# Rolling offset tool set, thick turret press, B station

**Who needs it**
Sheet-metal shops that make lap joints and recessed panels on a turret punch press. They want one continuous Z-shaped offset, straight or curved, without moving the sheet to another machine. The set is an upper holder and a die, each with a free-running wheel.

**What it must fit**
- Turret bore 47.82 to 47.85 mm. The turret key is 6.35 mm wide and stands in 4 mm at most.
- Lifter springs carry a flange 58 mm across, its underside 106 mm above the holder's lower face.
- From ram face to the wheel's lowest point: any length from 208.3 to 209.3 mm.
- Die holder: die 47.6 mm across and 30.0 mm high, sheet line at 30.2 mm. A 4 mm pin, standing 3 mm out at 10 mm height, locates it.
- Nothing above the turret wider than 66 mm.

**What it must do**
- Roll a 3.2 mm offset with a 70 degree flank in 1.2 mm mild steel, at 30 m/min.
- Carry 4 kN between the wheels and 1 kN along their axles (our estimate).
- Survive a double sheet, or a ram set 4 mm too deep, on a 200 kN press.
- Let the setter change the length in steps of 0.25 mm or finer, without dismantling.
- Run an eight-hour shift between oilings, in scale and dust.
- Let the user change worn wheels with hand tools.
- Go into the press one way round only.
- Keep fingers off moving parts above the turret during set-up.
- Weigh 3.2 kg at most, both halves together.

**Business**
- 300 sets a year.
- A premium product: accuracy and wheel life come before cost.
- We are punch-tool makers working in small batches. There is no budget for moulds or forging dies, and one fitter assembles every set.

**Design reasoning**

**What the wheels load**

The rolling force is 4 kN across the axles. The offset's flank adds 1 kN along them, acting at mid-step. That is 14.1 mm from the upper axle and 9.6 mm from the lower one. With bearings 27.8 mm apart, the worse upper bearing carries 2,000 + 1,000 × 14.1 / 27.8 = 2.51 kN, and the worse lower one 2.35 kN. The second case is the overload: a 200 kN ram that goes too deep must not put its force through the wheels.

**Bearings that fit a 30 mm die**

Plain bushes on 8 mm journals, 8 mm long, would be simplest. In the die they would see 2,350 / 64 = 37 MPa at 0.21 m/s, or 7.6 MPa m/s. Greased bronze stands about 2.8, so they lose.

Needle bearings inside the wheel, on a fixed pin, are the next option. The lower wheel's small land is only 16 mm across, so a 12 mm bearing would leave a 2 mm rim. I therefore make each wheel in one with its 8 mm journals and run these in full-complement drawn cups, 8 x 12 x 8. A 14 mm cup would leave 0.8 mm of steel above it in the die; the 12 mm cup leaves 1.8 mm.

**Splitting the housing at the axle**

A wheel with journals cannot enter closed bores, so both housings split on the axle's centre. The rolling force pushes each wheel into the solid body. The caps hold the wheel in and the cups round, and back part of each thrust washer, a sideways push that the nose can carry. So four M3 screws a side are enough. A 44 mm nose centres each cap with 0.02 mm of play, and an off-centre spring pin lets it go on one way only. Four screws free a worn wheel.

**A gap of one sheet thickness**

The sheet line at 30.2 mm and the lower axle at 22.2 mm give a small land of 8 mm radius, and the step makes the large land 22.4 mm across. The upper wheel has more depth to use and is 31.4 mm across. Each large land faces the other wheel's small land. The slopes sit 0.42 mm off centre, so the gap is 1.2 mm on lands and slope alike.

Phosphor bronze washers, 1 mm thick, take the thrust and leave 0.2 mm of end play. When both wheels move apart, the slope's gap opens by 0.2 × sin 70° to 1.39 mm. About 0.23 mm of a washer can wear away before a snap ring reaches the far bearing.

**Stiff while rolling, soft in a crash**

A solid holder keeps its length but passes the ram's full force on. A spring without preload would give 4,000 / 339 = 11.8 mm at the rolling force, and the gap would be lost. So a die spring of 339 N/mm sits preloaded between head and guide, held by a plunger whose shoulder pulls up against a support. It gives only above its preload. Within the 66 mm limit, a spring for a 63 mm hole would leave only 1.5 mm a side for its cover and the rim around it; the one for a 50 mm hole fits easily.

The plunger has 5 mm of overtravel. At its end the most the spring can pass on is 20.15 × 339 = 6.8 kN.

**Setting length from outside**

Shims would mean taking the spring pack out. Instead the head screws on the plunger by M24 x 1.5, and a dog-point screw drops into one of eight notches. One notch is 1.5 / 8 = 0.19 mm. The usable range is 207.95 to 211.1 mm. A key stops the plunger turning with the head.

The spring pack is held in the guide by an O-ring that snaps into a groove 0.2 mm deep, so a firm pull takes it out.

**Oil for a shift**

The plunger holds a reservoir of 10 mm by 105 mm, or 8.2 ml. A 3 mm passage leads to a ring groove, and the plunger's sliding fit meters the oil down to two ways behind the washers. I estimate 0.6 ml an hour, about 5 ml a shift, still to be tested. The die has no height for a reservoir. Its blind wells are filled by hand through the window, once a shift.

**Steels and processes for 300 sets**

Without moulds or forging dies, every piece we make comes from bar, tube or sheet.

- **Guide and wheel cap:** 42CrMo4, turned and milled soft, hardened to 50 HRC and ground. This asks for reliefs beside ground shoulders and round pocket corners.
- **Die base and cap:** H13, which hardens in air and so moves less; the die's floor is only 3.7 mm thick over its recess, and 2.3 mm where the oil wells reach over it. The cap's sharp window is wire-cut after hardening.
- **Bearing seats:** finish-ground with the cap screwed on. Body and cap then stay a pair.
- **Wheels:** D2 at 60 HRC, turned, hardened and ground, with journals and profile in one holding.
- **Plunger and head:** 42CrMo4, induction-hardened only where they slide or meet the ram, so the threads stay soft.
- **Support:** turned from pre-hardened 42CrMo4.
- **Washers:** laser-cut, with slots and tang wider than the sheet is thick.
- **Cover:** 6061 tube, turned and powder-coated. Steel would add about 0.21 kg.

Spring, bearings, snap rings, pins, screws and O-ring are catalogue parts.

**One fitter's sequence**

1. Slip washers and bearings on each wheel and snap on the rings.
2. Press the die pin and spring pin into the die base. Lay in the lower wheel with its large land toward the die pin, then fit the cap from above and its screws from below.
3. Press the other spring pin into the guide. Lay in the upper wheel with its large land away from the keyway, and fit the cap.
4. Press the key into the plunger and the cover onto the head, and roll the O-ring onto the support. Stack support and spring on the shank, and screw the head down while a spanner holds the plunger.
5. Push the pack into the guide until the O-ring snaps, set the length, lock it and fill with oil.

**Check against the brief**

- **Turret, lifters and die holder:** met. The guide is 47.8 mm, its keyway 6.4 by 4.4 mm, the flange 58 mm at 106 mm and the die 47.6 by 30.0 mm, with its pin 3 mm out at 10 mm and the sheet line at 30.2 mm. A key standing 4 mm in passes the journal's end by only 0.1 mm.
- **Length 208.3 to 209.3 mm:** met, in steps of 0.19 mm.
- **Width above the turret:** met, 65 mm over the support's rim.
- **Offset shape:** wheels are cut to 3.2 mm and 70 degrees; the rolled strip is to be tested. Curves need a station that turns both halves; the buyer must say if theirs does.
- **4 kN without giving:** the preload is 4.68 kN at 209.3 mm, but 4.06 kN at the longest setting. The lifters' push comes on top and is unknown, so this is to be tested. A spring 10% soft leaves only 0.21 kN for them at 209.3 mm; if the press maker's figure is higher, the preload must rise. I would not roll at full force at the long end.
- **Bearings:** with a static rating of about 6.7 kN, the safety is 2.7 in the holder and 2.9 in the die. Makers ask for 3. This miss stays open: the turret key leaves no room for a longer bearing in the holder, and the die has no height for a thicker one, so a thicker one in the holder and a longer one in the die must be tried.
- **Wheel life:** to be tested. At full force and speed the die's bearings, rated about 5 kN, last some 420 hours by calculation.
- **30 m/min:** to be tested. The die's loaded washer runs at 5 MPa and 0.43 m/s, about 2.2 MPa m/s against 2.8. It must be kept oiled.
- **Overload:** 5 mm of travel against 4 mm asked, and 1.2 / cos 70° = 3.5 mm for a double sheet. The worse bearing then sees 4.3 kN, a safety of 1.6, so survival isn't shown: its maker must allow that for a rare overload, or stronger bearings are needed. Past 5 mm the plunger is on the guide's floor and the tool would break.
- **Oil for a shift:** to be tested, in scale and dust. The bearings have no seals and must not be blown out. If scale gets in, they need seals.
- **Wheel change:** met, four screws. Nothing stops a wheel being laid in reversed. That is open until wheels and housings carry matching marks, which aren't in the model yet.
- **One way round in the press:** met. Only one keyway runs on past the cap, and the die has one pin.
- **Fingers:** met. A cover alone must stop short of the flange in an overload, and at the longest setting would leave 9.9 mm of the spring bare. So the spring support has a rim that stands 13 mm up outside the cover. The cover's closing edge moves through 5 + 3.2 = 8.2 mm of overtravel and setting. At its highest it is still 3 mm inside the rim, and at its lowest it stays 1.75 mm off the support, which leaves room for a little scale.
- **Mass:** met, 3.0 kg against 3.2: guide 0.95, plunger 0.59, spring 0.37, head 0.34, die housing 0.26 and the rest 0.49 kg.
- **Cost:** not costed.

Catalogue ratings of spring, bearings and bronze need confirming before release.

design.py (build123d, millimetres) builds the pieces and their assembly, and ends with product, the parts list, where each made piece names the folder of its shop programs. Its other words: bodies: what moves as one, the first standing still; joins: how the copies of a body hold; joints: a tree, each at 0 in the pose drawn; after: joints that move first; holds_by: the pair that keeps a setting, or hand, or load; flexible: thin and springy; stops: copies that meet at the end of a range; springs: their two ends; order: each copy with the way it comes from, and how far; show: about six seconds of the product at work; stands: false if it is held, hung or bolted down; mounted: what a wall, door or bench holds; beside: lies by the product; part_of: the larger machine; yearly: how many are made in a year; spec: the ratings, loads, sizes and flows of such a product.

FILE: design.py
"""Rolling offset tool set for a thick turret punch press, B station: upper holder and die."""

import math

from build123d import *


# Both halves have their axis along z, the axle along x and the sheet running along y.
# Heights in the holder count from the cap's face, those in the die from its underside.

# Wheels
SHEET = 1.2  # the pair is made for this mild steel sheet
STEP, SLOPE = 3.2, 70  # height and angle of the offset
BEND_R = 1  # inside radius of the offset's bends
WHEEL_W, WHEEL_EDGE = 19, 1
THRUST_EDGE = 0.5  # outside the large land, whose side face takes the slope's thrust
UPPER_D, LOWER_D = 31.4, 22.4  # large lands
AXLE_D, AXLE_L, AXLE_EDGE = 8, 39.4, 0.3
RING_AT, RING_WIRE, RING_GAP, RING_GROOVE_R = 18.5, 0.8, 2, 0.5  # snap ring DIN 7993 A8: keeps the bearing on a wheel that is out
BEARING_D, BEARING_L, CUP_WALL, NEEDLE_D, NEEDLES = 12, 8, 0.5, 1.5, 19  # full-complement HN0808: C about 5 kN, C0 about 6.7 kN
CUP_GAP = 0.4  # between wheel and cup, so that a worn washer puts no thrust on the cup
WASHER_D, WASHER_BORE, WASHER_T, WASHER_FLAT = 21.5, 12.1, 1, 7.3  # CuSn8, cut flat under the cap's face
TANG_W, TANG_L, TANG_ROOM = 2.2, 2, 0.4  # half of the washer's tang stands in an oil way
OIL_SLOT_W = 1.5  # in the washer
END_PLAY = 0.2

# What both housings share
CAP_T, EDGE, SEAM = 10, 0.2, 0.1
NOSE_D, NOSE_PLAY, NOSE_EDGE = 44, 0.02, 0.3  # the body's nose centres the cap, and meets it level with the axle
SEAT_D = 11.98
MOUTH_D = 11  # the cross bore outside the seats; its step is the cups' shoulder
ROOT_R = 0.5  # at the roots of journals, pockets and keyways, against cracks
POCKET_W, POCKET_R = WHEEL_W + 2 * WASHER_T + END_PLAY, 3
SCREW_D, SCREW_PITCH, SCREW_HEAD_D, SCREW_KEY = 3, 0.5, 5.5, 2.5  # ISO 4762 M3
SCREW_CLEAR, CBORE_D, CBORE_DEPTH = 3.4, 6.5, 3.5
SCREW_X, CAP_SCREW_Y, DIE_SCREW_Y = 30, 20, 19
PIN_D, PIN_L, PIN_LEAD = 4, 10, 0.63  # dowel ISO 8734
PIN_HOLE, PIN_ROOM = 3.985, 1  # the dowel's press fit, and the room under it
DOWEL_D, DOWEL_WALL, DOWEL_SLIT, DOWEL_LEAD, DOWEL_OUT = 2, 0.4, 0.24, 0.45, 3  # spring pin ISO 8752
DOWEL_AT, DOWEL_FREE = (13.2, -14.8), 2.5  # it lets the cap go on one way only
POCKET_DEPTH = 16.5  # from the axle
WAY_D, WAY_Y = 3.2, 8.5  # an oil way runs down each side wall of the pocket, behind the washer

# Guide and wheel cap
GUIDE_D = 47.8  # slides in the thick turret B station's bore, which is 0.02 to 0.05 larger
CAP_RELIEF = 0.1  # the cap's rim is smaller and its keyway wider, so that only the guide fits the turret
UPPER_AXLE_Z, WINDOW_L = 8.5, 36
CAP_SCREW_L, TAP_DEPTH, TAP_DRILL_DEPTH = 12, 8, 10
KEYWAY_W, KEYWAY_DEPTH, KEYWAY_Z = 6.4, 4.4, 55  # for a 1/4 inch turret key that stands 4 in at most
CAP_NOTCH_ANGLE = 90  # the notch ends with the cap, so the holder goes into the turret one way only
KEYWAY_SINK_D, KEYWAY_EDGE_W, FLARE_W, FLARE_L = 8.2, 7.4, 8.5, 2.5
GROOVE_ZS, GROOVE_R, GROOVE_DEPTH = (28.5, 63.5), 2, 0.6  # oil grooves
LINE_Z, LINE_DEPTH = 18, 0.1  # fine scribed ring
FLANGE_D, FLANGE_Z, GUIDE_TOP, CHAMFER = 58, 106, 112.5, 0.5
RELIEF_W, RELIEF_DEPTH = 2.5, 0.35
BORE_D, FLOOR_Z = 31.75, 45  # B station punch bore
LEAD_L, LEAD_ANGLE = 1.6, 20  # lead-in for the O-ring
CATCH_W, CATCH_FLOOR, CATCH_DEPTH = 3.5, 1.5, 0.2  # ramped groove that the O-ring snaps into
KEY_SLOT_W, KEY_SLOT_Z = 4.2, 93
EASE_D, EASE_X, EASE_L = 12, 10.6, 7  # a scallop takes the slot's edges off where the O-ring passes
OIL_D = 3  # oil holes in the plunger and to the keyway

# Spring pack: preloaded past the rolling force, so the set length holds while rolling and the spring gives only to an overload
STROKE = 5  # overtravel, more than step and sheet together
PISTON_D, SHANK_D, PLUNGER_L = 31.7, 24, 149.5
THREAD_PITCH, THREAD_L, UNDERCUT_W, UNDERCUT_D = 1.5, 24, 4, 21.6  # M24 x 1.5
RESERVOIR_D, RESERVOIR_DEPTH = 10, 105  # 8 ml, more than a shift's oil
FEED_Z = 14  # oil groove on the plunger; the sliding fit below it meters the oil
KEY_Z, KEY_OUT = 50.5, 2.5
PLUNGER_FLATS, FLATS_Z, FLATS_L = 27, 31, 16  # hold the plunger while the head is screwed down
SUPPORT_D, SUPPORT_T, SUPPORT_BORE, SPIGOT_D, SPIGOT_L = 65, 4, 24.2, 31.6, 8
RIM_BORE, RIM_H = 62, 13  # the support's rim stands around the cover's edge at every length and stroke, and keeps fingers off the spring
ORING_ID, ORING_CORD, ORING_ROOT, ORING_GROOVE_W, ORING_DOWN = 28, 2, 28.4, 2.7, 4  # squeezed 16% on its way in
SPRING_D, SPRING_BORE, SPRING_FREE, SPRING_COILS = 48, 26.2, 76, 5  # heavy die spring ISO 10243, 339 N/mm, guided by the shank
PRELOAD = 14.4  # 4.1 to 5.1 kN over the length setting, 6.8 kN at most at full stroke
BOSS_D = 50  # the spring's seat under the head
HEAD_D, HEAD_FLATS, HEAD_Z, HEAD_T = 59, 55, 189, 12.5  # 208.7 from the ram's face to the wheel
STRIKE_D, CROWN, OIL_CUP_D, OIL_CUP_DEPTH = 40, 2, 26, 2
REGISTER_L, REGISTER_GRIP = 5, 0.1  # the cover's press fit
SHORTER, LONGER = 4, 13  # notches by which the length can be set: 3.2 mm in all
LOCK_D, LOCK_L, LOCK_PITCH, LOCK_KEY, LOCK_Z = 6, 16, 1, 3, 5.2
DOG_D, DOG_L, LOCK_TURNS = 4, 3, 3  # the lock screw's dog point, and the turns that draw it clear
NOTCHES, NOTCH_W, NOTCH_AT, NOTCH_L = 8, 4.2, 10.5, 8.5  # for the dog: 0.19 mm of length a notch
COVER_D, COVER_L = 60, 65  # clears the support at the shortest length and full stroke
COVER_BORE = 53

# Die
DIE_D, DIE_H = 47.6, 30  # turret die B: 30.2 high over the wheel's small land
DIE_AXLE_DOWN, DIE_WINDOW_L = 7.8, 26
DIE_CHAMFER_W, DIE_CHAMFER_H = 2.5, 1.5
DIE_POCKET_L, RECESS_D, RECESS_DEPTH, DRAIN_D = 28, 26, 2, 12
DIE_SCREW_L, DIE_PIN_Z, DIE_PIN_OUT = 25, 10, 3

HOLDER_ROLL = 12
DIE_AT, DIE_YAW, DIE_ROLL = (65, 2), 7, 34

DOWEL_IN = PIN_L - DOWEL_OUT
CUP_AT = WHEEL_W / 2 + CUP_GAP
SEAT_L = 2 * (CUP_AT + BEARING_L)
CAP_D = GUIDE_D - CAP_RELIEF
LEAD_D = BORE_D + 2 * LEAD_L * math.tan(math.radians(LEAD_ANGLE))
WELL_DEPTH = POCKET_DEPTH + TANG_L / 2 + TANG_ROOM  # the die's oil ways are blind, and hold oil
KEYWAY_FLOOR = GUIDE_D / 2 - KEYWAY_DEPTH
PISTON_Z = FLOOR_Z + STROKE
PISTON_L = GUIDE_TOP - SPIGOT_L - PISTON_Z
KEY_TIP = PISTON_D / 2 + KEY_OUT
DOG_TIP = NOTCH_AT - math.sqrt(NOTCH_W ** 2 - DOG_D ** 2) / 2 - EDGE  # its rim seats in the notch's round end
SPRING_Z = GUIDE_TOP + SUPPORT_T
SPRING_L = SPRING_FREE - PRELOAD
BOSS_L = HEAD_Z - SPRING_Z - SPRING_L
COVER_Z = HEAD_Z - COVER_L
BASE_H = DIE_H - CAP_T
LOWER_AXLE_Z = DIE_H - DIE_AXLE_DOWN
UPPER_JOINT, LOWER_JOINT = Pos(0, 0, UPPER_AXLE_Z), Pos(0, 0, LOWER_AXLE_Z) * Rot(180, 0, 0)  # z points from the cap into the body

UP = (Align.CENTER, Align.CENTER, Align.MIN)
DOWN = (Align.CENTER, Align.CENTER, Align.MAX)


def rims(part, d, *heights):
    """The circular edges of diameter d at these heights."""
    return [e for e in part.edges().filter_by(GeomType.CIRCLE)
            if abs(2 * e.radius - d) < 1e-3 and any(abs(e.center().Z - z) < 1e-3 for z in heights)]


def slope_ends():
    """Where the slope leaves the large and the small land; set off so that two wheels leave an even gap."""
    middle = -SHEET / 2 * math.tan(math.radians(SLOPE / 2))
    run = STEP / math.tan(math.radians(SLOPE))
    return middle - run / 2, middle + run / 2


def wheel(d):
    """A stepped wheel in one with its journals; the large land lies toward -z."""
    crest, root = slope_ends()
    large, small, side = d / 2, d / 2 - STEP, WHEEL_W / 2
    with BuildPart() as part:
        with BuildSketch(Plane.XZ) as section:
            Polygon((0, -side), (large, -side), (large, crest), (small, root), (small, side), (0, side), align=None)
            for corner, radius in [((large, -side), THRUST_EDGE), ((large, crest), BEND_R),
                                   ((small, root), BEND_R + SHEET), ((small, side), WHEEL_EDGE)]:
                fillet(section.vertices().sort_by_distance(corner)[0], radius)
        revolve(axis=Axis.Z)
        Cylinder(AXLE_D / 2, AXLE_L)
        chamfer(rims(part, AXLE_D, -AXLE_L / 2, AXLE_L / 2), AXLE_EDGE)
        fillet(rims(part, AXLE_D, -side, side), ROOT_R)
        with Locations((0, 0, -RING_AT), (0, 0, RING_AT)):
            Torus((AXLE_D - RING_WIRE) / 2 + RING_GROOVE_R, RING_GROOVE_R, mode=Mode.SUBTRACT)
    return part.part


def make_upper_wheel():
    return wheel(UPPER_D)


def make_lower_wheel():
    return wheel(LOWER_D)


def make_thrust_washer():
    """Lies on the pocket's wall, centred by the cup and kept from turning by its tang"""
    left, below, above = (Align.MIN, Align.MIN), (Align.CENTER, Align.MAX), (Align.CENTER, Align.MIN)
    with BuildPart() as washer:
        with BuildSketch():
            Circle(WASHER_D / 2)
            Rectangle(WASHER_D, POCKET_DEPTH - TANG_L / 2, align=above)
            with Locations((WAY_Y, POCKET_DEPTH)):
                Rectangle(TANG_W, TANG_L)
            with Locations((0, -WASHER_FLAT)):
                Rectangle(WASHER_D, WASHER_D, align=below, mode=Mode.SUBTRACT)
            Circle(WASHER_BORE / 2, mode=Mode.SUBTRACT)
            Rectangle(WAY_Y, OIL_SLOT_W, align=left, mode=Mode.SUBTRACT)  # from the oil way to the thrust face and the needles
            Rectangle(OIL_SLOT_W, WASHER_D, align=below, mode=Mode.SUBTRACT)  # from the window, for the oil can
        extrude(amount=WASHER_T)
    return washer.part


def body_rooms(length, way_depth):
    """What guide and die base lose to their wheel, from the joint: pocket, half seats, oil ways and dowel hole."""
    with BuildPart() as rooms:
        with BuildSketch():
            RectangleRounded(POCKET_W, length, POCKET_R)
        extrude(amount=POCKET_DEPTH)
        fillet(rooms.edges().group_by(Axis.Z)[-1], ROOT_R)
        with Locations(Plane.YZ):
            Cylinder(SEAT_D / 2, SEAT_L)
            Cylinder(MOUTH_D / 2, 2 * NOSE_D)
        with Locations((0, WAY_Y)), GridLocations(POCKET_W, 0, 2, 1):
            Cylinder(WAY_D / 2, way_depth, align=UP)
        with Locations(DOWEL_AT):
            Cylinder(DOWEL_D / 2, DOWEL_IN + PIN_ROOM, align=UP)
    return rooms.part


def cap_rooms():
    """What both caps lose, from the joint: the recess for the nose, half seats and dowel hole."""
    with BuildPart() as rooms:
        Cylinder((NOSE_D + NOSE_PLAY) / 2, CAP_T, align=UP)
        with Locations(Plane.YZ):
            Cylinder(SEAT_D / 2, SEAT_L)
            Cylinder(MOUTH_D / 2, 2 * NOSE_D)
        with Locations(DOWEL_AT):
            Cylinder(DOWEL_FREE / 2, DOWEL_OUT + PIN_ROOM, align=DOWN)
    return rooms.part


def keyway(width):
    """The keyway's room; its mouth is flared, and runs out past the cap's face."""
    mouth = FLARE_W - width / 2
    with BuildPart() as room:
        with BuildSketch(Plane.YZ.offset(KEYWAY_FLOOR)):
            SlotCenterPoint((0, (KEYWAY_Z + FLARE_L) / 2), (0, KEYWAY_Z), width)
            Polygon((-mouth, -FLARE_L), (mouth, -FLARE_L), (width / 2, FLARE_L), (-width / 2, FLARE_L), align=None)
        extrude(amount=KEYWAY_DEPTH + 1)
        fillet(room.edges().group_by(Axis.X)[0], ROOT_R)
    return room.part


def make_wheel_cap():
    rooms, slot, skirt = UPPER_JOINT * cap_rooms(), keyway(KEYWAY_W + 2 * CAP_RELIEF), CAP_T - SEAM
    with BuildPart() as cap:
        Cylinder(CAP_D / 2, skirt, align=UP)
        chamfer(rims(cap, CAP_D, 0, skirt), EDGE)
        with BuildSketch():
            RectangleRounded(POCKET_W, WINDOW_L, POCKET_R)
        extrude(amount=CAP_T, mode=Mode.SUBTRACT)
        with Locations(-Plane.XY), GridLocations(SCREW_X, CAP_SCREW_Y, 2, 2):
            CounterBoreHole(SCREW_CLEAR / 2, CBORE_D / 2, CBORE_DEPTH)
        add([rooms, slot, Rot(0, 0, CAP_NOTCH_ANGLE) * slot], mode=Mode.SUBTRACT)
    return cap.part


def make_guide():
    # The oil ways come from the bore's floor, and vent it too
    rooms, slot, r = UPPER_JOINT * body_rooms(WINDOW_L, FLOOR_Z - UPPER_AXLE_Z), keyway(KEYWAY_W), GUIDE_D / 2
    with BuildPart() as guide:
        with Locations(UPPER_JOINT):
            Cylinder(NOSE_D / 2, CAP_T - UPPER_AXLE_Z, align=UP)
        with Locations((0, 0, CAP_T)):
            Cylinder(r, FLANGE_Z - CAP_T, align=UP)
        with Locations((0, 0, FLANGE_Z)):
            Cylinder(FLANGE_D / 2, GUIDE_TOP - FLANGE_Z, align=UP)
        with Locations((0, 0, GUIDE_TOP)):
            Hole(BORE_D / 2, GUIDE_TOP - FLOOR_Z)
            Cone(BORE_D / 2, LEAD_D / 2, LEAD_L, align=DOWN, mode=Mode.SUBTRACT)
        chamfer(rims(guide, NOSE_D, UPPER_AXLE_Z), NOSE_EDGE)
        chamfer(rims(guide, GUIDE_D, CAP_T), EDGE)
        chamfer(rims(guide, FLANGE_D, FLANGE_Z, GUIDE_TOP), CHAMFER)
        with BuildSketch(Plane.XZ):
            with Locations([(r - GROOVE_DEPTH + GROOVE_R, z) for z in GROOVE_ZS]):
                Circle(GROOVE_R)
            with Locations((r + LINE_DEPTH, LINE_Z)):
                RegularPolygon(2 * LINE_DEPTH, 3, rotation=180)
            with Locations((r, FLANGE_Z - RELIEF_W / 2), (BORE_D / 2, FLOOR_Z + RELIEF_W / 2)):  # grinding reliefs
                Rectangle(2 * RELIEF_DEPTH, RELIEF_W)
            with Locations((BORE_D / 2, GUIDE_TOP - ORING_DOWN)):  # catches the O-ring
                Polygon((0, -CATCH_W / 2), (CATCH_DEPTH, -CATCH_FLOOR / 2), (CATCH_DEPTH, CATCH_FLOOR / 2), (0, CATCH_W / 2), align=None)
        revolve(axis=Axis.Z, mode=Mode.SUBTRACT)
        with Locations(-Plane.XY.offset(UPPER_AXLE_Z)), GridLocations(SCREW_X, CAP_SCREW_Y, 2, 2):
            CounterBoreHole((SCREW_D - SCREW_PITCH) / 2, SCREW_D / 2, TAP_DEPTH, TAP_DRILL_DEPTH)
        add([rooms, slot], mode=Mode.SUBTRACT)
        with BuildSketch(), Locations((r, 0)):  # the keyway's chamfered edges
            RegularPolygon(KEYWAY_EDGE_W / 2, 4)
        extrude(amount=KEYWAY_Z, mode=Mode.SUBTRACT)
        with Locations(Plane.YZ.offset(r)), Locations((0, KEYWAY_Z)):  # its countersunk end, with an oil hole
            CounterSinkHole(OIL_D / 2, KEYWAY_SINK_D / 2, r - BORE_D / 2 + 1, 90)
        with BuildSketch(Plane.XY.offset(KEY_SLOT_Z)):  # slot for the plunger's key
            SlotCenterPoint((BORE_D / 2, 0), (KEY_TIP, 0), KEY_SLOT_W)
        extrude(amount=GUIDE_TOP - KEY_SLOT_Z, mode=Mode.SUBTRACT)
        with Locations((EASE_X, 0, GUIDE_TOP)):
            Hole(EASE_D / 2, EASE_L)
    return guide.part


def make_plunger():
    """Slides in the guide between the support and the floor, and holds the oil"""
    r = PISTON_D / 2
    with BuildPart() as plunger:
        Cylinder(r, PISTON_L, align=UP)
        Cylinder(SHANK_D / 2, PLUNGER_L, align=UP)
        chamfer(rims(plunger, PISTON_D, 0, PISTON_L), CHAMFER)
        chamfer(rims(plunger, SHANK_D, PLUNGER_L), THREAD_PITCH)
        fillet(rims(plunger, SHANK_D, PISTON_L), ROOT_R)
        with BuildSketch(Plane.XZ):
            with Locations((r - GROOVE_DEPTH + GROOVE_R, FEED_Z)):  # oil groove
                Circle(GROOVE_R)
            with Locations((SHANK_D / 2, PLUNGER_L - THREAD_L - UNDERCUT_W / 2)):  # thread relief
                Rectangle(SHANK_D - UNDERCUT_D, UNDERCUT_W)
        revolve(axis=Axis.Z, mode=Mode.SUBTRACT)
        with Locations((0, 0, PLUNGER_L)):  # oil reservoir and its fine passage
            CounterBoreHole(OIL_D / 2, RESERVOIR_D / 2, RESERVOIR_DEPTH, PLUNGER_L - FEED_Z + OIL_D)
        with Locations(Plane.YZ.offset(r)):
            with Locations((0, FEED_Z)):
                Hole(OIL_D / 2, r)
            with Locations((0, KEY_Z)):
                Hole(PIN_HOLE / 2, PIN_L - KEY_OUT + PIN_ROOM)
        with BuildSketch(Plane.XZ), Locations((0, FLATS_Z)), GridLocations(2 * PLUNGER_FLATS, 0, 2, 1):  # spanner flats
            RectangleRounded(PLUNGER_FLATS, FLATS_L, ROOT_R)
        extrude(amount=r, both=True, mode=Mode.SUBTRACT)
        with BuildSketch(Plane.XY.offset(PLUNGER_L)), PolarLocations(SHANK_D / 2, NOTCHES):  # notches for the lock screw
            SlotCenterToCenter(SHANK_D - 2 * NOTCH_AT, NOTCH_W)
        extrude(amount=-NOTCH_L, mode=Mode.SUBTRACT)
    return plunger.part


def make_spring_support():
    """Lies on the flange; its O-ring snaps into the guide and keeps the spring pack there"""
    with BuildPart() as support:
        Cylinder(SUPPORT_D / 2, SUPPORT_T + RIM_H, align=UP)
        with Locations((0, 0, SUPPORT_T)):
            Cylinder(RIM_BORE / 2, RIM_H, align=UP, mode=Mode.SUBTRACT)
        Cylinder(SPIGOT_D / 2, SPIGOT_L, align=DOWN)
        Hole(SUPPORT_BORE / 2)
        chamfer(rims(support, SUPPORT_D, 0, SUPPORT_T + RIM_H) + rims(support, RIM_BORE, SUPPORT_T + RIM_H) + rims(support, SPIGOT_D, -SPIGOT_L)
                + rims(support, SUPPORT_BORE, -SPIGOT_L, SUPPORT_T), CHAMFER)
        with BuildSketch(Plane.XZ), Locations((SPIGOT_D / 2, -ORING_DOWN)):
            Rectangle(SPIGOT_D - ORING_ROOT, ORING_GROOVE_W)
        revolve(axis=Axis.Z, mode=Mode.SUBTRACT)
    return support.part


def make_head():
    register = COVER_BORE + REGISTER_GRIP
    with BuildPart() as head:
        Cylinder(HEAD_D / 2, HEAD_T - CROWN, align=UP)
        with Locations((0, 0, HEAD_T)):
            Cone(HEAD_D / 2, STRIKE_D / 2, CROWN, align=DOWN)
        Cylinder(register / 2, REGISTER_L, align=DOWN)
        Cylinder(BOSS_D / 2, BOSS_L, align=DOWN)
        chamfer(rims(head, HEAD_D, 0) + rims(head, register, -REGISTER_L) + rims(head, BOSS_D, -BOSS_L), CHAMFER)
        with Locations((0, 0, HEAD_T)):
            CounterBoreHole(SHANK_D / 2, OIL_CUP_D / 2, OIL_CUP_DEPTH)
        Box(HEAD_FLATS, 2 * HEAD_D, 2 * HEAD_D, mode=Mode.INTERSECT)  # spanner flats
        with Locations(Plane.YZ), Locations((0, LOCK_Z)):
            Cylinder(LOCK_D / 2, HEAD_D, align=DOWN, mode=Mode.SUBTRACT)
    return head.part


def make_spring_cover():
    with BuildPart() as cover:
        Cylinder(COVER_D / 2, COVER_L, align=UP)
        Hole(COVER_BORE / 2)
        chamfer(cover.edges().filter_by(GeomType.CIRCLE), CHAMFER)
    return cover.part


def make_die_base():
    rooms = LOWER_JOINT * body_rooms(DIE_POCKET_L, WELL_DEPTH)
    with BuildPart() as base:
        Cylinder(DIE_D / 2, BASE_H, align=UP)
        Cylinder(NOSE_D / 2, LOWER_AXLE_Z, align=UP)
        chamfer(rims(base, DIE_D, 0), CHAMFER)
        chamfer(rims(base, DIE_D, BASE_H), EDGE)
        chamfer(rims(base, NOSE_D, LOWER_AXLE_Z), NOSE_EDGE)
        add(rooms, mode=Mode.SUBTRACT)
        with Locations(-Plane.XY):
            CounterBoreHole(DRAIN_D / 2, RECESS_D / 2, RECESS_DEPTH)
            with GridLocations(SCREW_X, DIE_SCREW_Y, 2, 2):
                CounterBoreHole(SCREW_CLEAR / 2, CBORE_D / 2, CBORE_DEPTH)
        fillet(rims(base, RECESS_D, RECESS_DEPTH), ROOT_R)
        with Locations(Plane.YZ.offset(DIE_D / 2)), Locations((0, DIE_PIN_Z)):
            Hole(PIN_HOLE / 2, PIN_L - DIE_PIN_OUT + PIN_ROOM)
    return base.part


def make_die_cap():
    rooms = Pos(0, 0, -BASE_H) * LOWER_JOINT * cap_rooms()
    with BuildPart() as cap:
        with Locations((0, 0, SEAM)):
            Cylinder(DIE_D / 2, CAP_T - DIE_CHAMFER_H - SEAM, align=UP)
        with Locations((0, 0, CAP_T)):
            Cone(DIE_D / 2, DIE_D / 2 - DIE_CHAMFER_W, DIE_CHAMFER_H, align=DOWN)
        chamfer(rims(cap, DIE_D, SEAM), EDGE)
        Box(POCKET_W, DIE_WINDOW_L, CAP_T, align=UP, mode=Mode.SUBTRACT)
        with GridLocations(SCREW_X, DIE_SCREW_Y, 2, 2):
            Hole(SCREW_D / 2)
        add(rooms, mode=Mode.SUBTRACT)
    return cap.part


# Bought parts

def make_main_spring():
    with BuildPart() as spring:
        Cylinder(SPRING_D / 2, SPRING_L, align=UP)
        Hole(SPRING_BORE / 2)
        with BuildSketch(Plane.XZ), Locations((SPRING_D / 2, SPRING_L / 2)), GridLocations(0, SPRING_L / SPRING_COILS, 1, SPRING_COILS - 1):
            Rectangle(0.3 * (SPRING_D - SPRING_BORE), 0.35 * SPRING_L / SPRING_COILS)
        revolve(axis=Axis.Z, mode=Mode.SUBTRACT)
    return spring.part


def socket_screw(length):
    with BuildPart() as screw:
        Cylinder(SCREW_HEAD_D / 2, SCREW_D, align=UP)
        Cylinder(SCREW_D / 2, length, align=DOWN)
        chamfer(rims(screw, SCREW_HEAD_D, SCREW_D) + rims(screw, SCREW_D, -length), EDGE)
        with BuildSketch(Plane.XY.offset(SCREW_D)):
            RegularPolygon(SCREW_KEY / 2, 6, major_radius=False)
        extrude(amount=-0.55 * SCREW_D, mode=Mode.SUBTRACT)
    return screw.part


def make_cap_screw():
    return socket_screw(CAP_SCREW_L)


def make_die_screw():
    return socket_screw(DIE_SCREW_L)


def make_bearing_cup():
    with BuildPart() as cup:
        Cylinder(BEARING_D / 2, BEARING_L)
        fillet(cup.edges().filter_by(GeomType.CIRCLE), 0.8 * CUP_WALL)
        Cylinder(BEARING_D / 2 - CUP_WALL, BEARING_L - 2 * CUP_WALL, mode=Mode.SUBTRACT)
        Hole(AXLE_D / 2 + 0.2 * NEEDLE_D)
    return Pos(0, 0, BEARING_L / 2) * cup.part


def make_bearing_needles():
    middle, room = (AXLE_D + NEEDLE_D) / 2, BEARING_L - 2 * CUP_WALL
    with BuildPart() as needles:
        Cylinder(middle + 0.1 * NEEDLE_D, room - 0.2)  # the grease that holds the cageless needles together
        Hole(middle - 0.1 * NEEDLE_D)
        with PolarLocations(middle, NEEDLES):
            Cylinder(NEEDLE_D / 2 - 0.01, room - 0.4)
    return Pos(0, 0, BEARING_L / 2) * needles.part


def make_snap_ring():
    gap = math.degrees(2 * math.asin(RING_GAP / AXLE_D))
    with BuildPart() as ring:
        Torus(AXLE_D / 2, RING_WIRE / 2, major_angle=360 - gap, align=None)
    return ring.part


def make_pin():
    with BuildPart() as pin:
        with Locations((0, 0, PIN_LEAD)):
            Cylinder(PIN_D / 2, PIN_L - PIN_LEAD, align=UP)
        fillet(rims(pin, PIN_D, PIN_L), EDGE)
        Cone(PIN_D / 2 - PIN_LEAD * math.tan(math.radians(15)), PIN_D / 2, PIN_LEAD, align=UP)
    return pin.part


def make_cap_dowel():
    with BuildPart() as dowel:
        Cylinder(DOWEL_D / 2, PIN_L, align=DOWN)
        chamfer(dowel.edges().filter_by(GeomType.CIRCLE), DOWEL_LEAD, DOWEL_WALL / 2)
        Hole(DOWEL_D / 2 - DOWEL_WALL)
        with Locations((0, -DOWEL_D / 2)):
            Box(DOWEL_SLIT, DOWEL_D, PIN_L, align=DOWN, mode=Mode.SUBTRACT)
    return dowel.part


def make_o_ring():
    with BuildPart() as ring:
        Torus((ORING_ID + ORING_CORD) / 2, ORING_CORD / 2)
    return ring.part


def make_lock_screw():
    with BuildPart() as screw:
        with Locations((0, 0, DOG_L)):
            Cylinder(LOCK_D / 2, LOCK_L - DOG_L, align=UP)
        chamfer(screw.edges().filter_by(GeomType.CIRCLE), 0.6 * LOCK_PITCH)
        Cylinder(DOG_D / 2, DOG_L, align=UP)
        chamfer(rims(screw, DOG_D, 0), EDGE)
        with BuildSketch(Plane.XY.offset(LOCK_L)):
            RegularPolygon(LOCK_KEY / 2, 6, major_radius=False)
        extrude(amount=-0.6 * LOCK_D, mode=Mode.SUBTRACT)
    return screw.part


TILT = math.degrees(math.atan((SUPPORT_D - CAP_D) / 2 / (GUIDE_TOP + CHAMFER - EDGE)))
HOLDER = Pos(0, 0, CAP_D / 2) * Rot(TILT - 90, 0, 0) * Rot(0, 0, HOLDER_ROLL - 90)
DIE = Pos(*DIE_AT, DIE_D / 2) * Rot(0, 0, DIE_YAW) * Rot(90, 0, 0) * Rot(0, 0, -90 - DIE_ROLL) * Pos(0, 0, -DIE_H)
UPPER = HOLDER * Pos(0, 0, UPPER_AXLE_Z) * Rot(0, 90, 0)  # large land away from the keyway
LOWER = DIE * Pos(0, 0, LOWER_AXLE_Z) * Rot(0, -90, 0)  # large land toward the pin
JOINTS = (HOLDER * UPPER_JOINT, DIE * LOWER_JOINT)
WASHER_XS = (-POCKET_W / 2, POCKET_W / 2 - WASHER_T)
WASHER_PLACES = [joint * Plane.YZ.offset(x).location for joint, xs in zip(JOINTS, (WASHER_XS, WASHER_XS[::-1])) for x in xs]
LOCK = HOLDER * Pos(-DOG_TIP, 0, HEAD_Z + LOCK_Z) * Rot(0, -90, 0)


def on_axles(distance):
    """Four places: this far to each side of the upper wheel, then of the lower one, facing outward."""
    return [axle * Rot(side, 0, 0) * Pos(0, 0, distance) for axle in (UPPER, LOWER) for side in (180, 0)]


def point(frame, x=0, y=0, z=0):
    return list((frame * Pos(x, y, z)).position)


def way(frame, x=0, y=0, z=0):
    return list((frame * Pos(x, y, z)).position - frame.position)


def put(copies, frame, z, travel, x=0):
    return {"put": copies, "from": way(frame, x, 0, z), "travel": travel}


def wheel_unit(name, axle, numbers):
    """A wheel gets a washer, a bearing and a ring on each journal."""
    steps = [{"put": [f"{name}-1"]}]
    for n, side in zip(numbers, (-1, 1)):
        for copies in [[f"Thrust washer-{n}"], [f"Bearing cup-{n}", f"Bearing needles-{n}"], [f"Snap ring-{n}"]]:
            steps.append(put(copies, axle, side, 15))
    return {"group": name.lower(), "steps": steps}


def wheel_body(name, numbers):
    return [f"{name}-1"] + [f"{piece}-{n}" for piece in ("Bearing needles", "Snap ring") for n in numbers]


if __name__ == "__main__":
    cap_screw, die_screw, pin, dowel = make_cap_screw(), make_die_screw(), make_pin(), make_cap_dowel()
    cup, needles, washer, ring = make_bearing_cup(), make_bearing_needles(), make_thrust_washer(), make_snap_ring()
    assembly = Compound(children=[
        HOLDER * make_guide(),  # Guide-1
        HOLDER * make_wheel_cap(),  # Wheel cap-1
        *[HOLDER * at * Pos(0, 0, CBORE_DEPTH) * Rot(180, 0, 0) * cap_screw for at in GridLocations(SCREW_X, CAP_SCREW_Y, 2, 2)],  # Cap screw
        UPPER * make_upper_wheel(),  # Upper wheel-1
        HOLDER * Pos(0, 0, PISTON_Z) * make_plunger(),  # Plunger-1
        HOLDER * Pos(KEY_TIP - PIN_L, 0, PISTON_Z + KEY_Z) * Rot(0, 90, 0) * pin,  # Plunger key-1
        HOLDER * Pos(0, 0, GUIDE_TOP) * make_spring_support(),  # Spring support-1
        HOLDER * Pos(0, 0, GUIDE_TOP - ORING_DOWN) * make_o_ring(),  # O-ring-1
        HOLDER * Pos(0, 0, SPRING_Z) * make_main_spring(),  # Main spring-1
        HOLDER * Pos(0, 0, HEAD_Z) * make_head(),  # Head-1
        HOLDER * Pos(0, 0, COVER_Z) * make_spring_cover(),  # Spring cover-1
        LOCK * make_lock_screw(),  # Lock screw-1
        DIE * make_die_base(),  # Die base-1
        DIE * Pos(0, 0, BASE_H) * make_die_cap(),  # Die cap-1
        *[DIE * at * Pos(0, 0, CBORE_DEPTH) * Rot(180, 0, 0) * die_screw for at in GridLocations(SCREW_X, DIE_SCREW_Y, 2, 2)],  # Die screw
        DIE * Pos(DIE_D / 2 + DIE_PIN_OUT - PIN_L, 0, DIE_PIN_Z) * Rot(0, 90, 0) * pin,  # Die pin-1
        LOWER * make_lower_wheel(),  # Lower wheel-1
        *[joint * Pos(*DOWEL_AT, DOWEL_IN) * dowel for joint in JOINTS],  # Cap dowel
        *[at * washer for at in WASHER_PLACES],  # Thrust washer
        *[at * cup for at in on_axles(CUP_AT)],  # Bearing cup
        *[at * needles for at in on_axles(CUP_AT)],  # Bearing needles
        *[at * ring for at in on_axles(RING_AT)],  # Snap ring
    ])

BEARING = "full-complement drawn cup needle bearing HN0808, 8 x 12 x 8, greased"
PIN = {"bought": "hardened dowel pin 4 m6 x 10, steel, ISO 8734", "material": "hardened steel, 60 HRC", "finish": "ground steel", "grams": 1}
ROLLING_FORCE, THRUST, RAM_FORCE = 4000, 1000, 200000  # newtons: across and along the axles, and a 20 tonne press
UPPER_NIP, LOWER_NIP = point(HOLDER, z=UPPER_AXLE_Z - (UPPER_D - STEP) / 2), point(DIE, z=LOWER_AXLE_Z + (LOWER_D - STEP) / 2)
NOTCH_TURN, LOCK_TURN = 360 / NOTCHES, 360 * LOCK_TURNS

product = {
    "name": "Rolling offset tool set, thick turret B station",
    "yearly": 300,
    "part_of": "thick turret punch press",
    "pieces": {
        "Guide": {"folder": "guide", "material": "alloy steel 42CrMo4", "finish": "ground steel"},
        "Wheel cap": {"folder": "wheel_cap", "material": "alloy steel 42CrMo4", "finish": "ground steel"},
        "Upper wheel": {"folder": "upper_wheel", "material": "tool steel D2", "finish": "satin steel"},
        "Lower wheel": {"folder": "lower_wheel", "material": "tool steel D2", "finish": "satin steel"},
        "Thrust washer": {"folder": "thrust_washer", "material": "phosphor bronze", "finish": "bronze"},
        "Plunger": {"folder": "plunger", "material": "alloy steel 42CrMo4", "finish": "ground steel",
                    "threads": [{"male": True, "d": SHANK_D, "pitch": THREAD_PITCH, "from": [0, 0, PLUNGER_L - THREAD_L], "to": [0, 0, PLUNGER_L]}]},
        "Spring support": {"folder": "spring_support", "material": "alloy steel 42CrMo4", "finish": "blackened steel"},
        "Main spring": {"bought": f"die spring heavy duty, hole 50, rod 25, {SPRING_FREE} long, 339 N/mm", "material": "spring steel", "finish": "red paint", "grams": 370},
        "Head": {"folder": "head", "material": "alloy steel 42CrMo4", "finish": "blackened steel",
                 "threads": [{"male": False, "d": SHANK_D, "pitch": THREAD_PITCH, "from": [0, 0, -REGISTER_L - BOSS_L], "to": [0, 0, HEAD_T - OIL_CUP_DEPTH]}]},
        "Spring cover": {"folder": "spring_cover", "material": "aluminium 6061-T6", "finish": "#cc2018 paint"},  # powder coat
        "Die base": {"folder": "die_base", "material": "tool steel H13", "finish": "ground steel"},
        "Die cap": {"folder": "die_cap", "material": "tool steel H13", "finish": "ground steel"},
        "Cap screw": {"bought": f"ISO4762 M3x{CAP_SCREW_L}", "finish": "blackened steel"},
        "Die screw": {"bought": f"ISO4762 M3x{DIE_SCREW_L}", "finish": "blackened steel"},
        "Plunger key": PIN,
        "Die pin": PIN,
        "Cap dowel": {"bought": "slotted spring pin ISO 8752 2 x 10, heavy duty, 2.82 kN", "material": "spring steel", "finish": "oiled spring steel", "grams": 0.146},
        "O-ring": {"bought": f"ORING {ORING_ID}x{ORING_CORD}", "material": "rubber NBR"},
        "Lock screw": {"bought": "set screw with dog point M6 x 16, ISO 4028", "material": "steel, 45H", "finish": "black steel", "grams": 2.5,
                       "threads": [{"male": True, "d": LOCK_D, "pitch": LOCK_PITCH, "from": [0, 0, DOG_L], "to": [0, 0, LOCK_L]}]},
        "Bearing cup": {"bought": BEARING, "material": "case-hardened sheet steel", "finish": "bright steel", "grams": 1.5},
        "Bearing needles": {"bought": BEARING, "material": "bearing steel 100Cr6", "finish": "bright steel", "grams": 1.7},
        "Snap ring": {"bought": "round wire snap ring DIN 7993 A8, on a shaft 8, wire 0.8", "material": "spring steel",
                      "finish": "steel, oiled", "grams": 0.09, "flexible": True},
    },
    # The needles circle at under half their wheel's speed; the two halves are not joined
    "bodies": {
        "housings": ["Guide-1"],
        "upper wheel": wheel_body("Upper wheel", (1, 2)),
        "lower wheel": wheel_body("Lower wheel", (3, 4)),
        "plunger": ["Plunger-1", "Plunger key-1"],
        "head": ["Head-1", "Spring cover-1"],
        "lock": ["Lock screw-1"],
    },
    # Besides these, each cap's screws clamp two bearing cups in the split seat, and the screws get removable thread locker
    "joins": [
        ["Plunger key-1", "Plunger-1", "press"],
        ["Die pin-1", "Die base-1", "press"],
        ["Cap dowel-1", "Guide-1", "press"],
        ["Cap dowel-2", "Die base-1", "press"],
        ["Spring cover-1", "Head-1", "press"],
        ["O-ring-1", "Guide-1", "snap"],
    ],
    "joints": [
        {"name": "upper roll", "type": "hinge", "on": "housings", "moves": "upper wheel", "at": point(UPPER), "axis": way(HOLDER, x=1)},
        {"name": "lower roll", "type": "hinge", "on": "housings", "moves": "lower wheel", "at": point(LOWER), "axis": way(DIE, x=1)},
        {"name": "stroke", "type": "slide", "on": "housings", "moves": "plunger", "at": point(HOLDER, z=GUIDE_TOP),
         "axis": way(HOLDER, z=-1), "range": [0, STROKE]},
        # The length screw has no end stop: its range is what may be used, and it locks only at a notch
        {"name": "length", "type": "screw", "on": "plunger", "moves": "head", "at": point(HOLDER, z=HEAD_Z), "axis": way(HOLDER, z=1),
         "pitch": THREAD_PITCH, "range": [-SHORTER * NOTCH_TURN, LONGER * NOTCH_TURN],
         "after": {"lock": LOCK_TURN}, "holds_by": ["Lock screw-1", "Plunger-1"]},
        {"name": "lock", "type": "screw", "on": "head", "moves": "lock", "at": point(LOCK), "axis": way(LOCK, z=1),
         "pitch": LOCK_PITCH, "range": [0, LOCK_TURN]},
    ],
    "stops": [
        {"joint": "stroke", "at": 0, "between": ["Plunger-1", "Spring support-1"]},
        {"joint": "stroke", "at": STROKE, "between": ["Plunger-1", "Guide-1"]},
        {"joint": "lock", "at": 0, "between": ["Lock screw-1", "Plunger-1"]},
    ],
    "springs": [{"copy": "Main spring-1", "from": ["housings", point(HOLDER, z=SPRING_Z)], "to": ["head", point(HOLDER, z=SPRING_Z + SPRING_L)]}],
    "order": [
        {"put": ["Guide-1"]},
        put(["Cap dowel-1"], HOLDER, -1, 12),
        wheel_unit("Upper wheel", UPPER, (1, 2)),
        put(["@upper wheel"], HOLDER, -1, 30),
        put(["Wheel cap-1"], HOLDER, -1, 25),
        put([f"Cap screw-{n}" for n in (1, 2, 3, 4)], HOLDER, -1, 25),
        {"group": "head", "steps": [{"put": ["Head-1"]}, put(["Spring cover-1"], HOLDER, -1, 15)]},
        {"group": "support", "steps": [{"put": ["Spring support-1"]}, put(["O-ring-1"], HOLDER, -1, 10)]},
        {"group": "spring pack", "steps": [
            {"put": ["Plunger-1"]},
            put(["Plunger key-1"], HOLDER, 0, 12, x=1),
            put(["@support"], HOLDER, 1, 100),
            put(["Main spring-1"], HOLDER, 1, 90),
            put(["@head"], HOLDER, 1, 90),  # screwed on, which preloads the spring
            put(["Lock screw-1"], LOCK, 1, 22)]},
        put(["@spring pack"], HOLDER, 1, 70),
        wheel_unit("Lower wheel", LOWER, (3, 4)),
        {"group": "die", "steps": [
            {"put": ["Die base-1"]},
            put(["Die pin-1"], DIE, 0, 12, x=1),
            put(["Cap dowel-2"], DIE, 1, 12),
            put(["@lower wheel"], DIE, 1, 20),
            put(["Die cap-1"], DIE, 1, 20),
            put([f"Die screw-{n}" for n in (1, 2, 3, 4)], DIE, -1, 32)]},
        {"put": ["@die"], "from": [0, 0, 1], "travel": 60},
    ],
    "show": [
        {"move": {"lock": LOCK_TURN}, "seconds": 0.5},
        {"move": {"length": -SHORTER * NOTCH_TURN}, "seconds": 1},
        {"move": {"lock": 0}, "seconds": 0.5},
        {"move": {"upper roll": 720, "lower roll": -720 * (UPPER_D - STEP) / (LOWER_D - STEP)}, "seconds": 3, "steady": True},
        {"move": {"stroke": STROKE}, "seconds": 0.8},
        {"move": {"stroke": 0}, "seconds": 0.6},
    ],
    "beside": ["Die base-1"],
    "stands": False,
    "mounted": ["Guide-1", "Die base-1"],
    "spec": {
        "mates": [["Die base-1", "turret die B"]],
        "loads": [{"on": "Upper wheel-1", "newtons": math.hypot(ROLLING_FORCE, THRUST), "way": way(HOLDER, x=-THRUST / ROLLING_FORCE, z=1), "at": UPPER_NIP},
                  {"on": "Lower wheel-1", "newtons": math.hypot(ROLLING_FORCE, THRUST), "way": way(DIE, x=THRUST / ROLLING_FORCE, z=-1), "at": LOWER_NIP}],
        # The press's ram drives the stroke, and the spring limits what reaches the wheels
        "work": [{"drive": "stroke", "by": "fluid", "out": "stroke", "travel": STROKE, "newtons": ROLLING_FORCE, "rated": RAM_FORCE}],
        # One oil way in two parts: the plunger's sliding fit between them lets about 0.6 ml an hour through
        "flows": [{"of": "mineral oil", "bar": 0, "in": point(HOLDER, z=HEAD_Z), "out": point(HOLDER, x=PISTON_D / 2 - 1, z=PISTON_Z + FEED_Z), "bore": OIL_D},
                  {"of": "mineral oil", "bar": 0, "in": point(HOLDER, z=FLOOR_Z + STROKE / 2), "out": point(JOINTS[0], CUP_GAP / 2 - CUP_AT, MOUTH_D / 2)},
                  # The die is oiled by hand, through its window
                  {"of": "mineral oil", "bar": 0, "in": point(JOINTS[1], CUP_AT, 0, -WASHER_FLAT), "out": point(JOINTS[1], CUP_AT - CUP_GAP / 2, MOUTH_D / 2)}],
        "grams": 3000,
    },
}
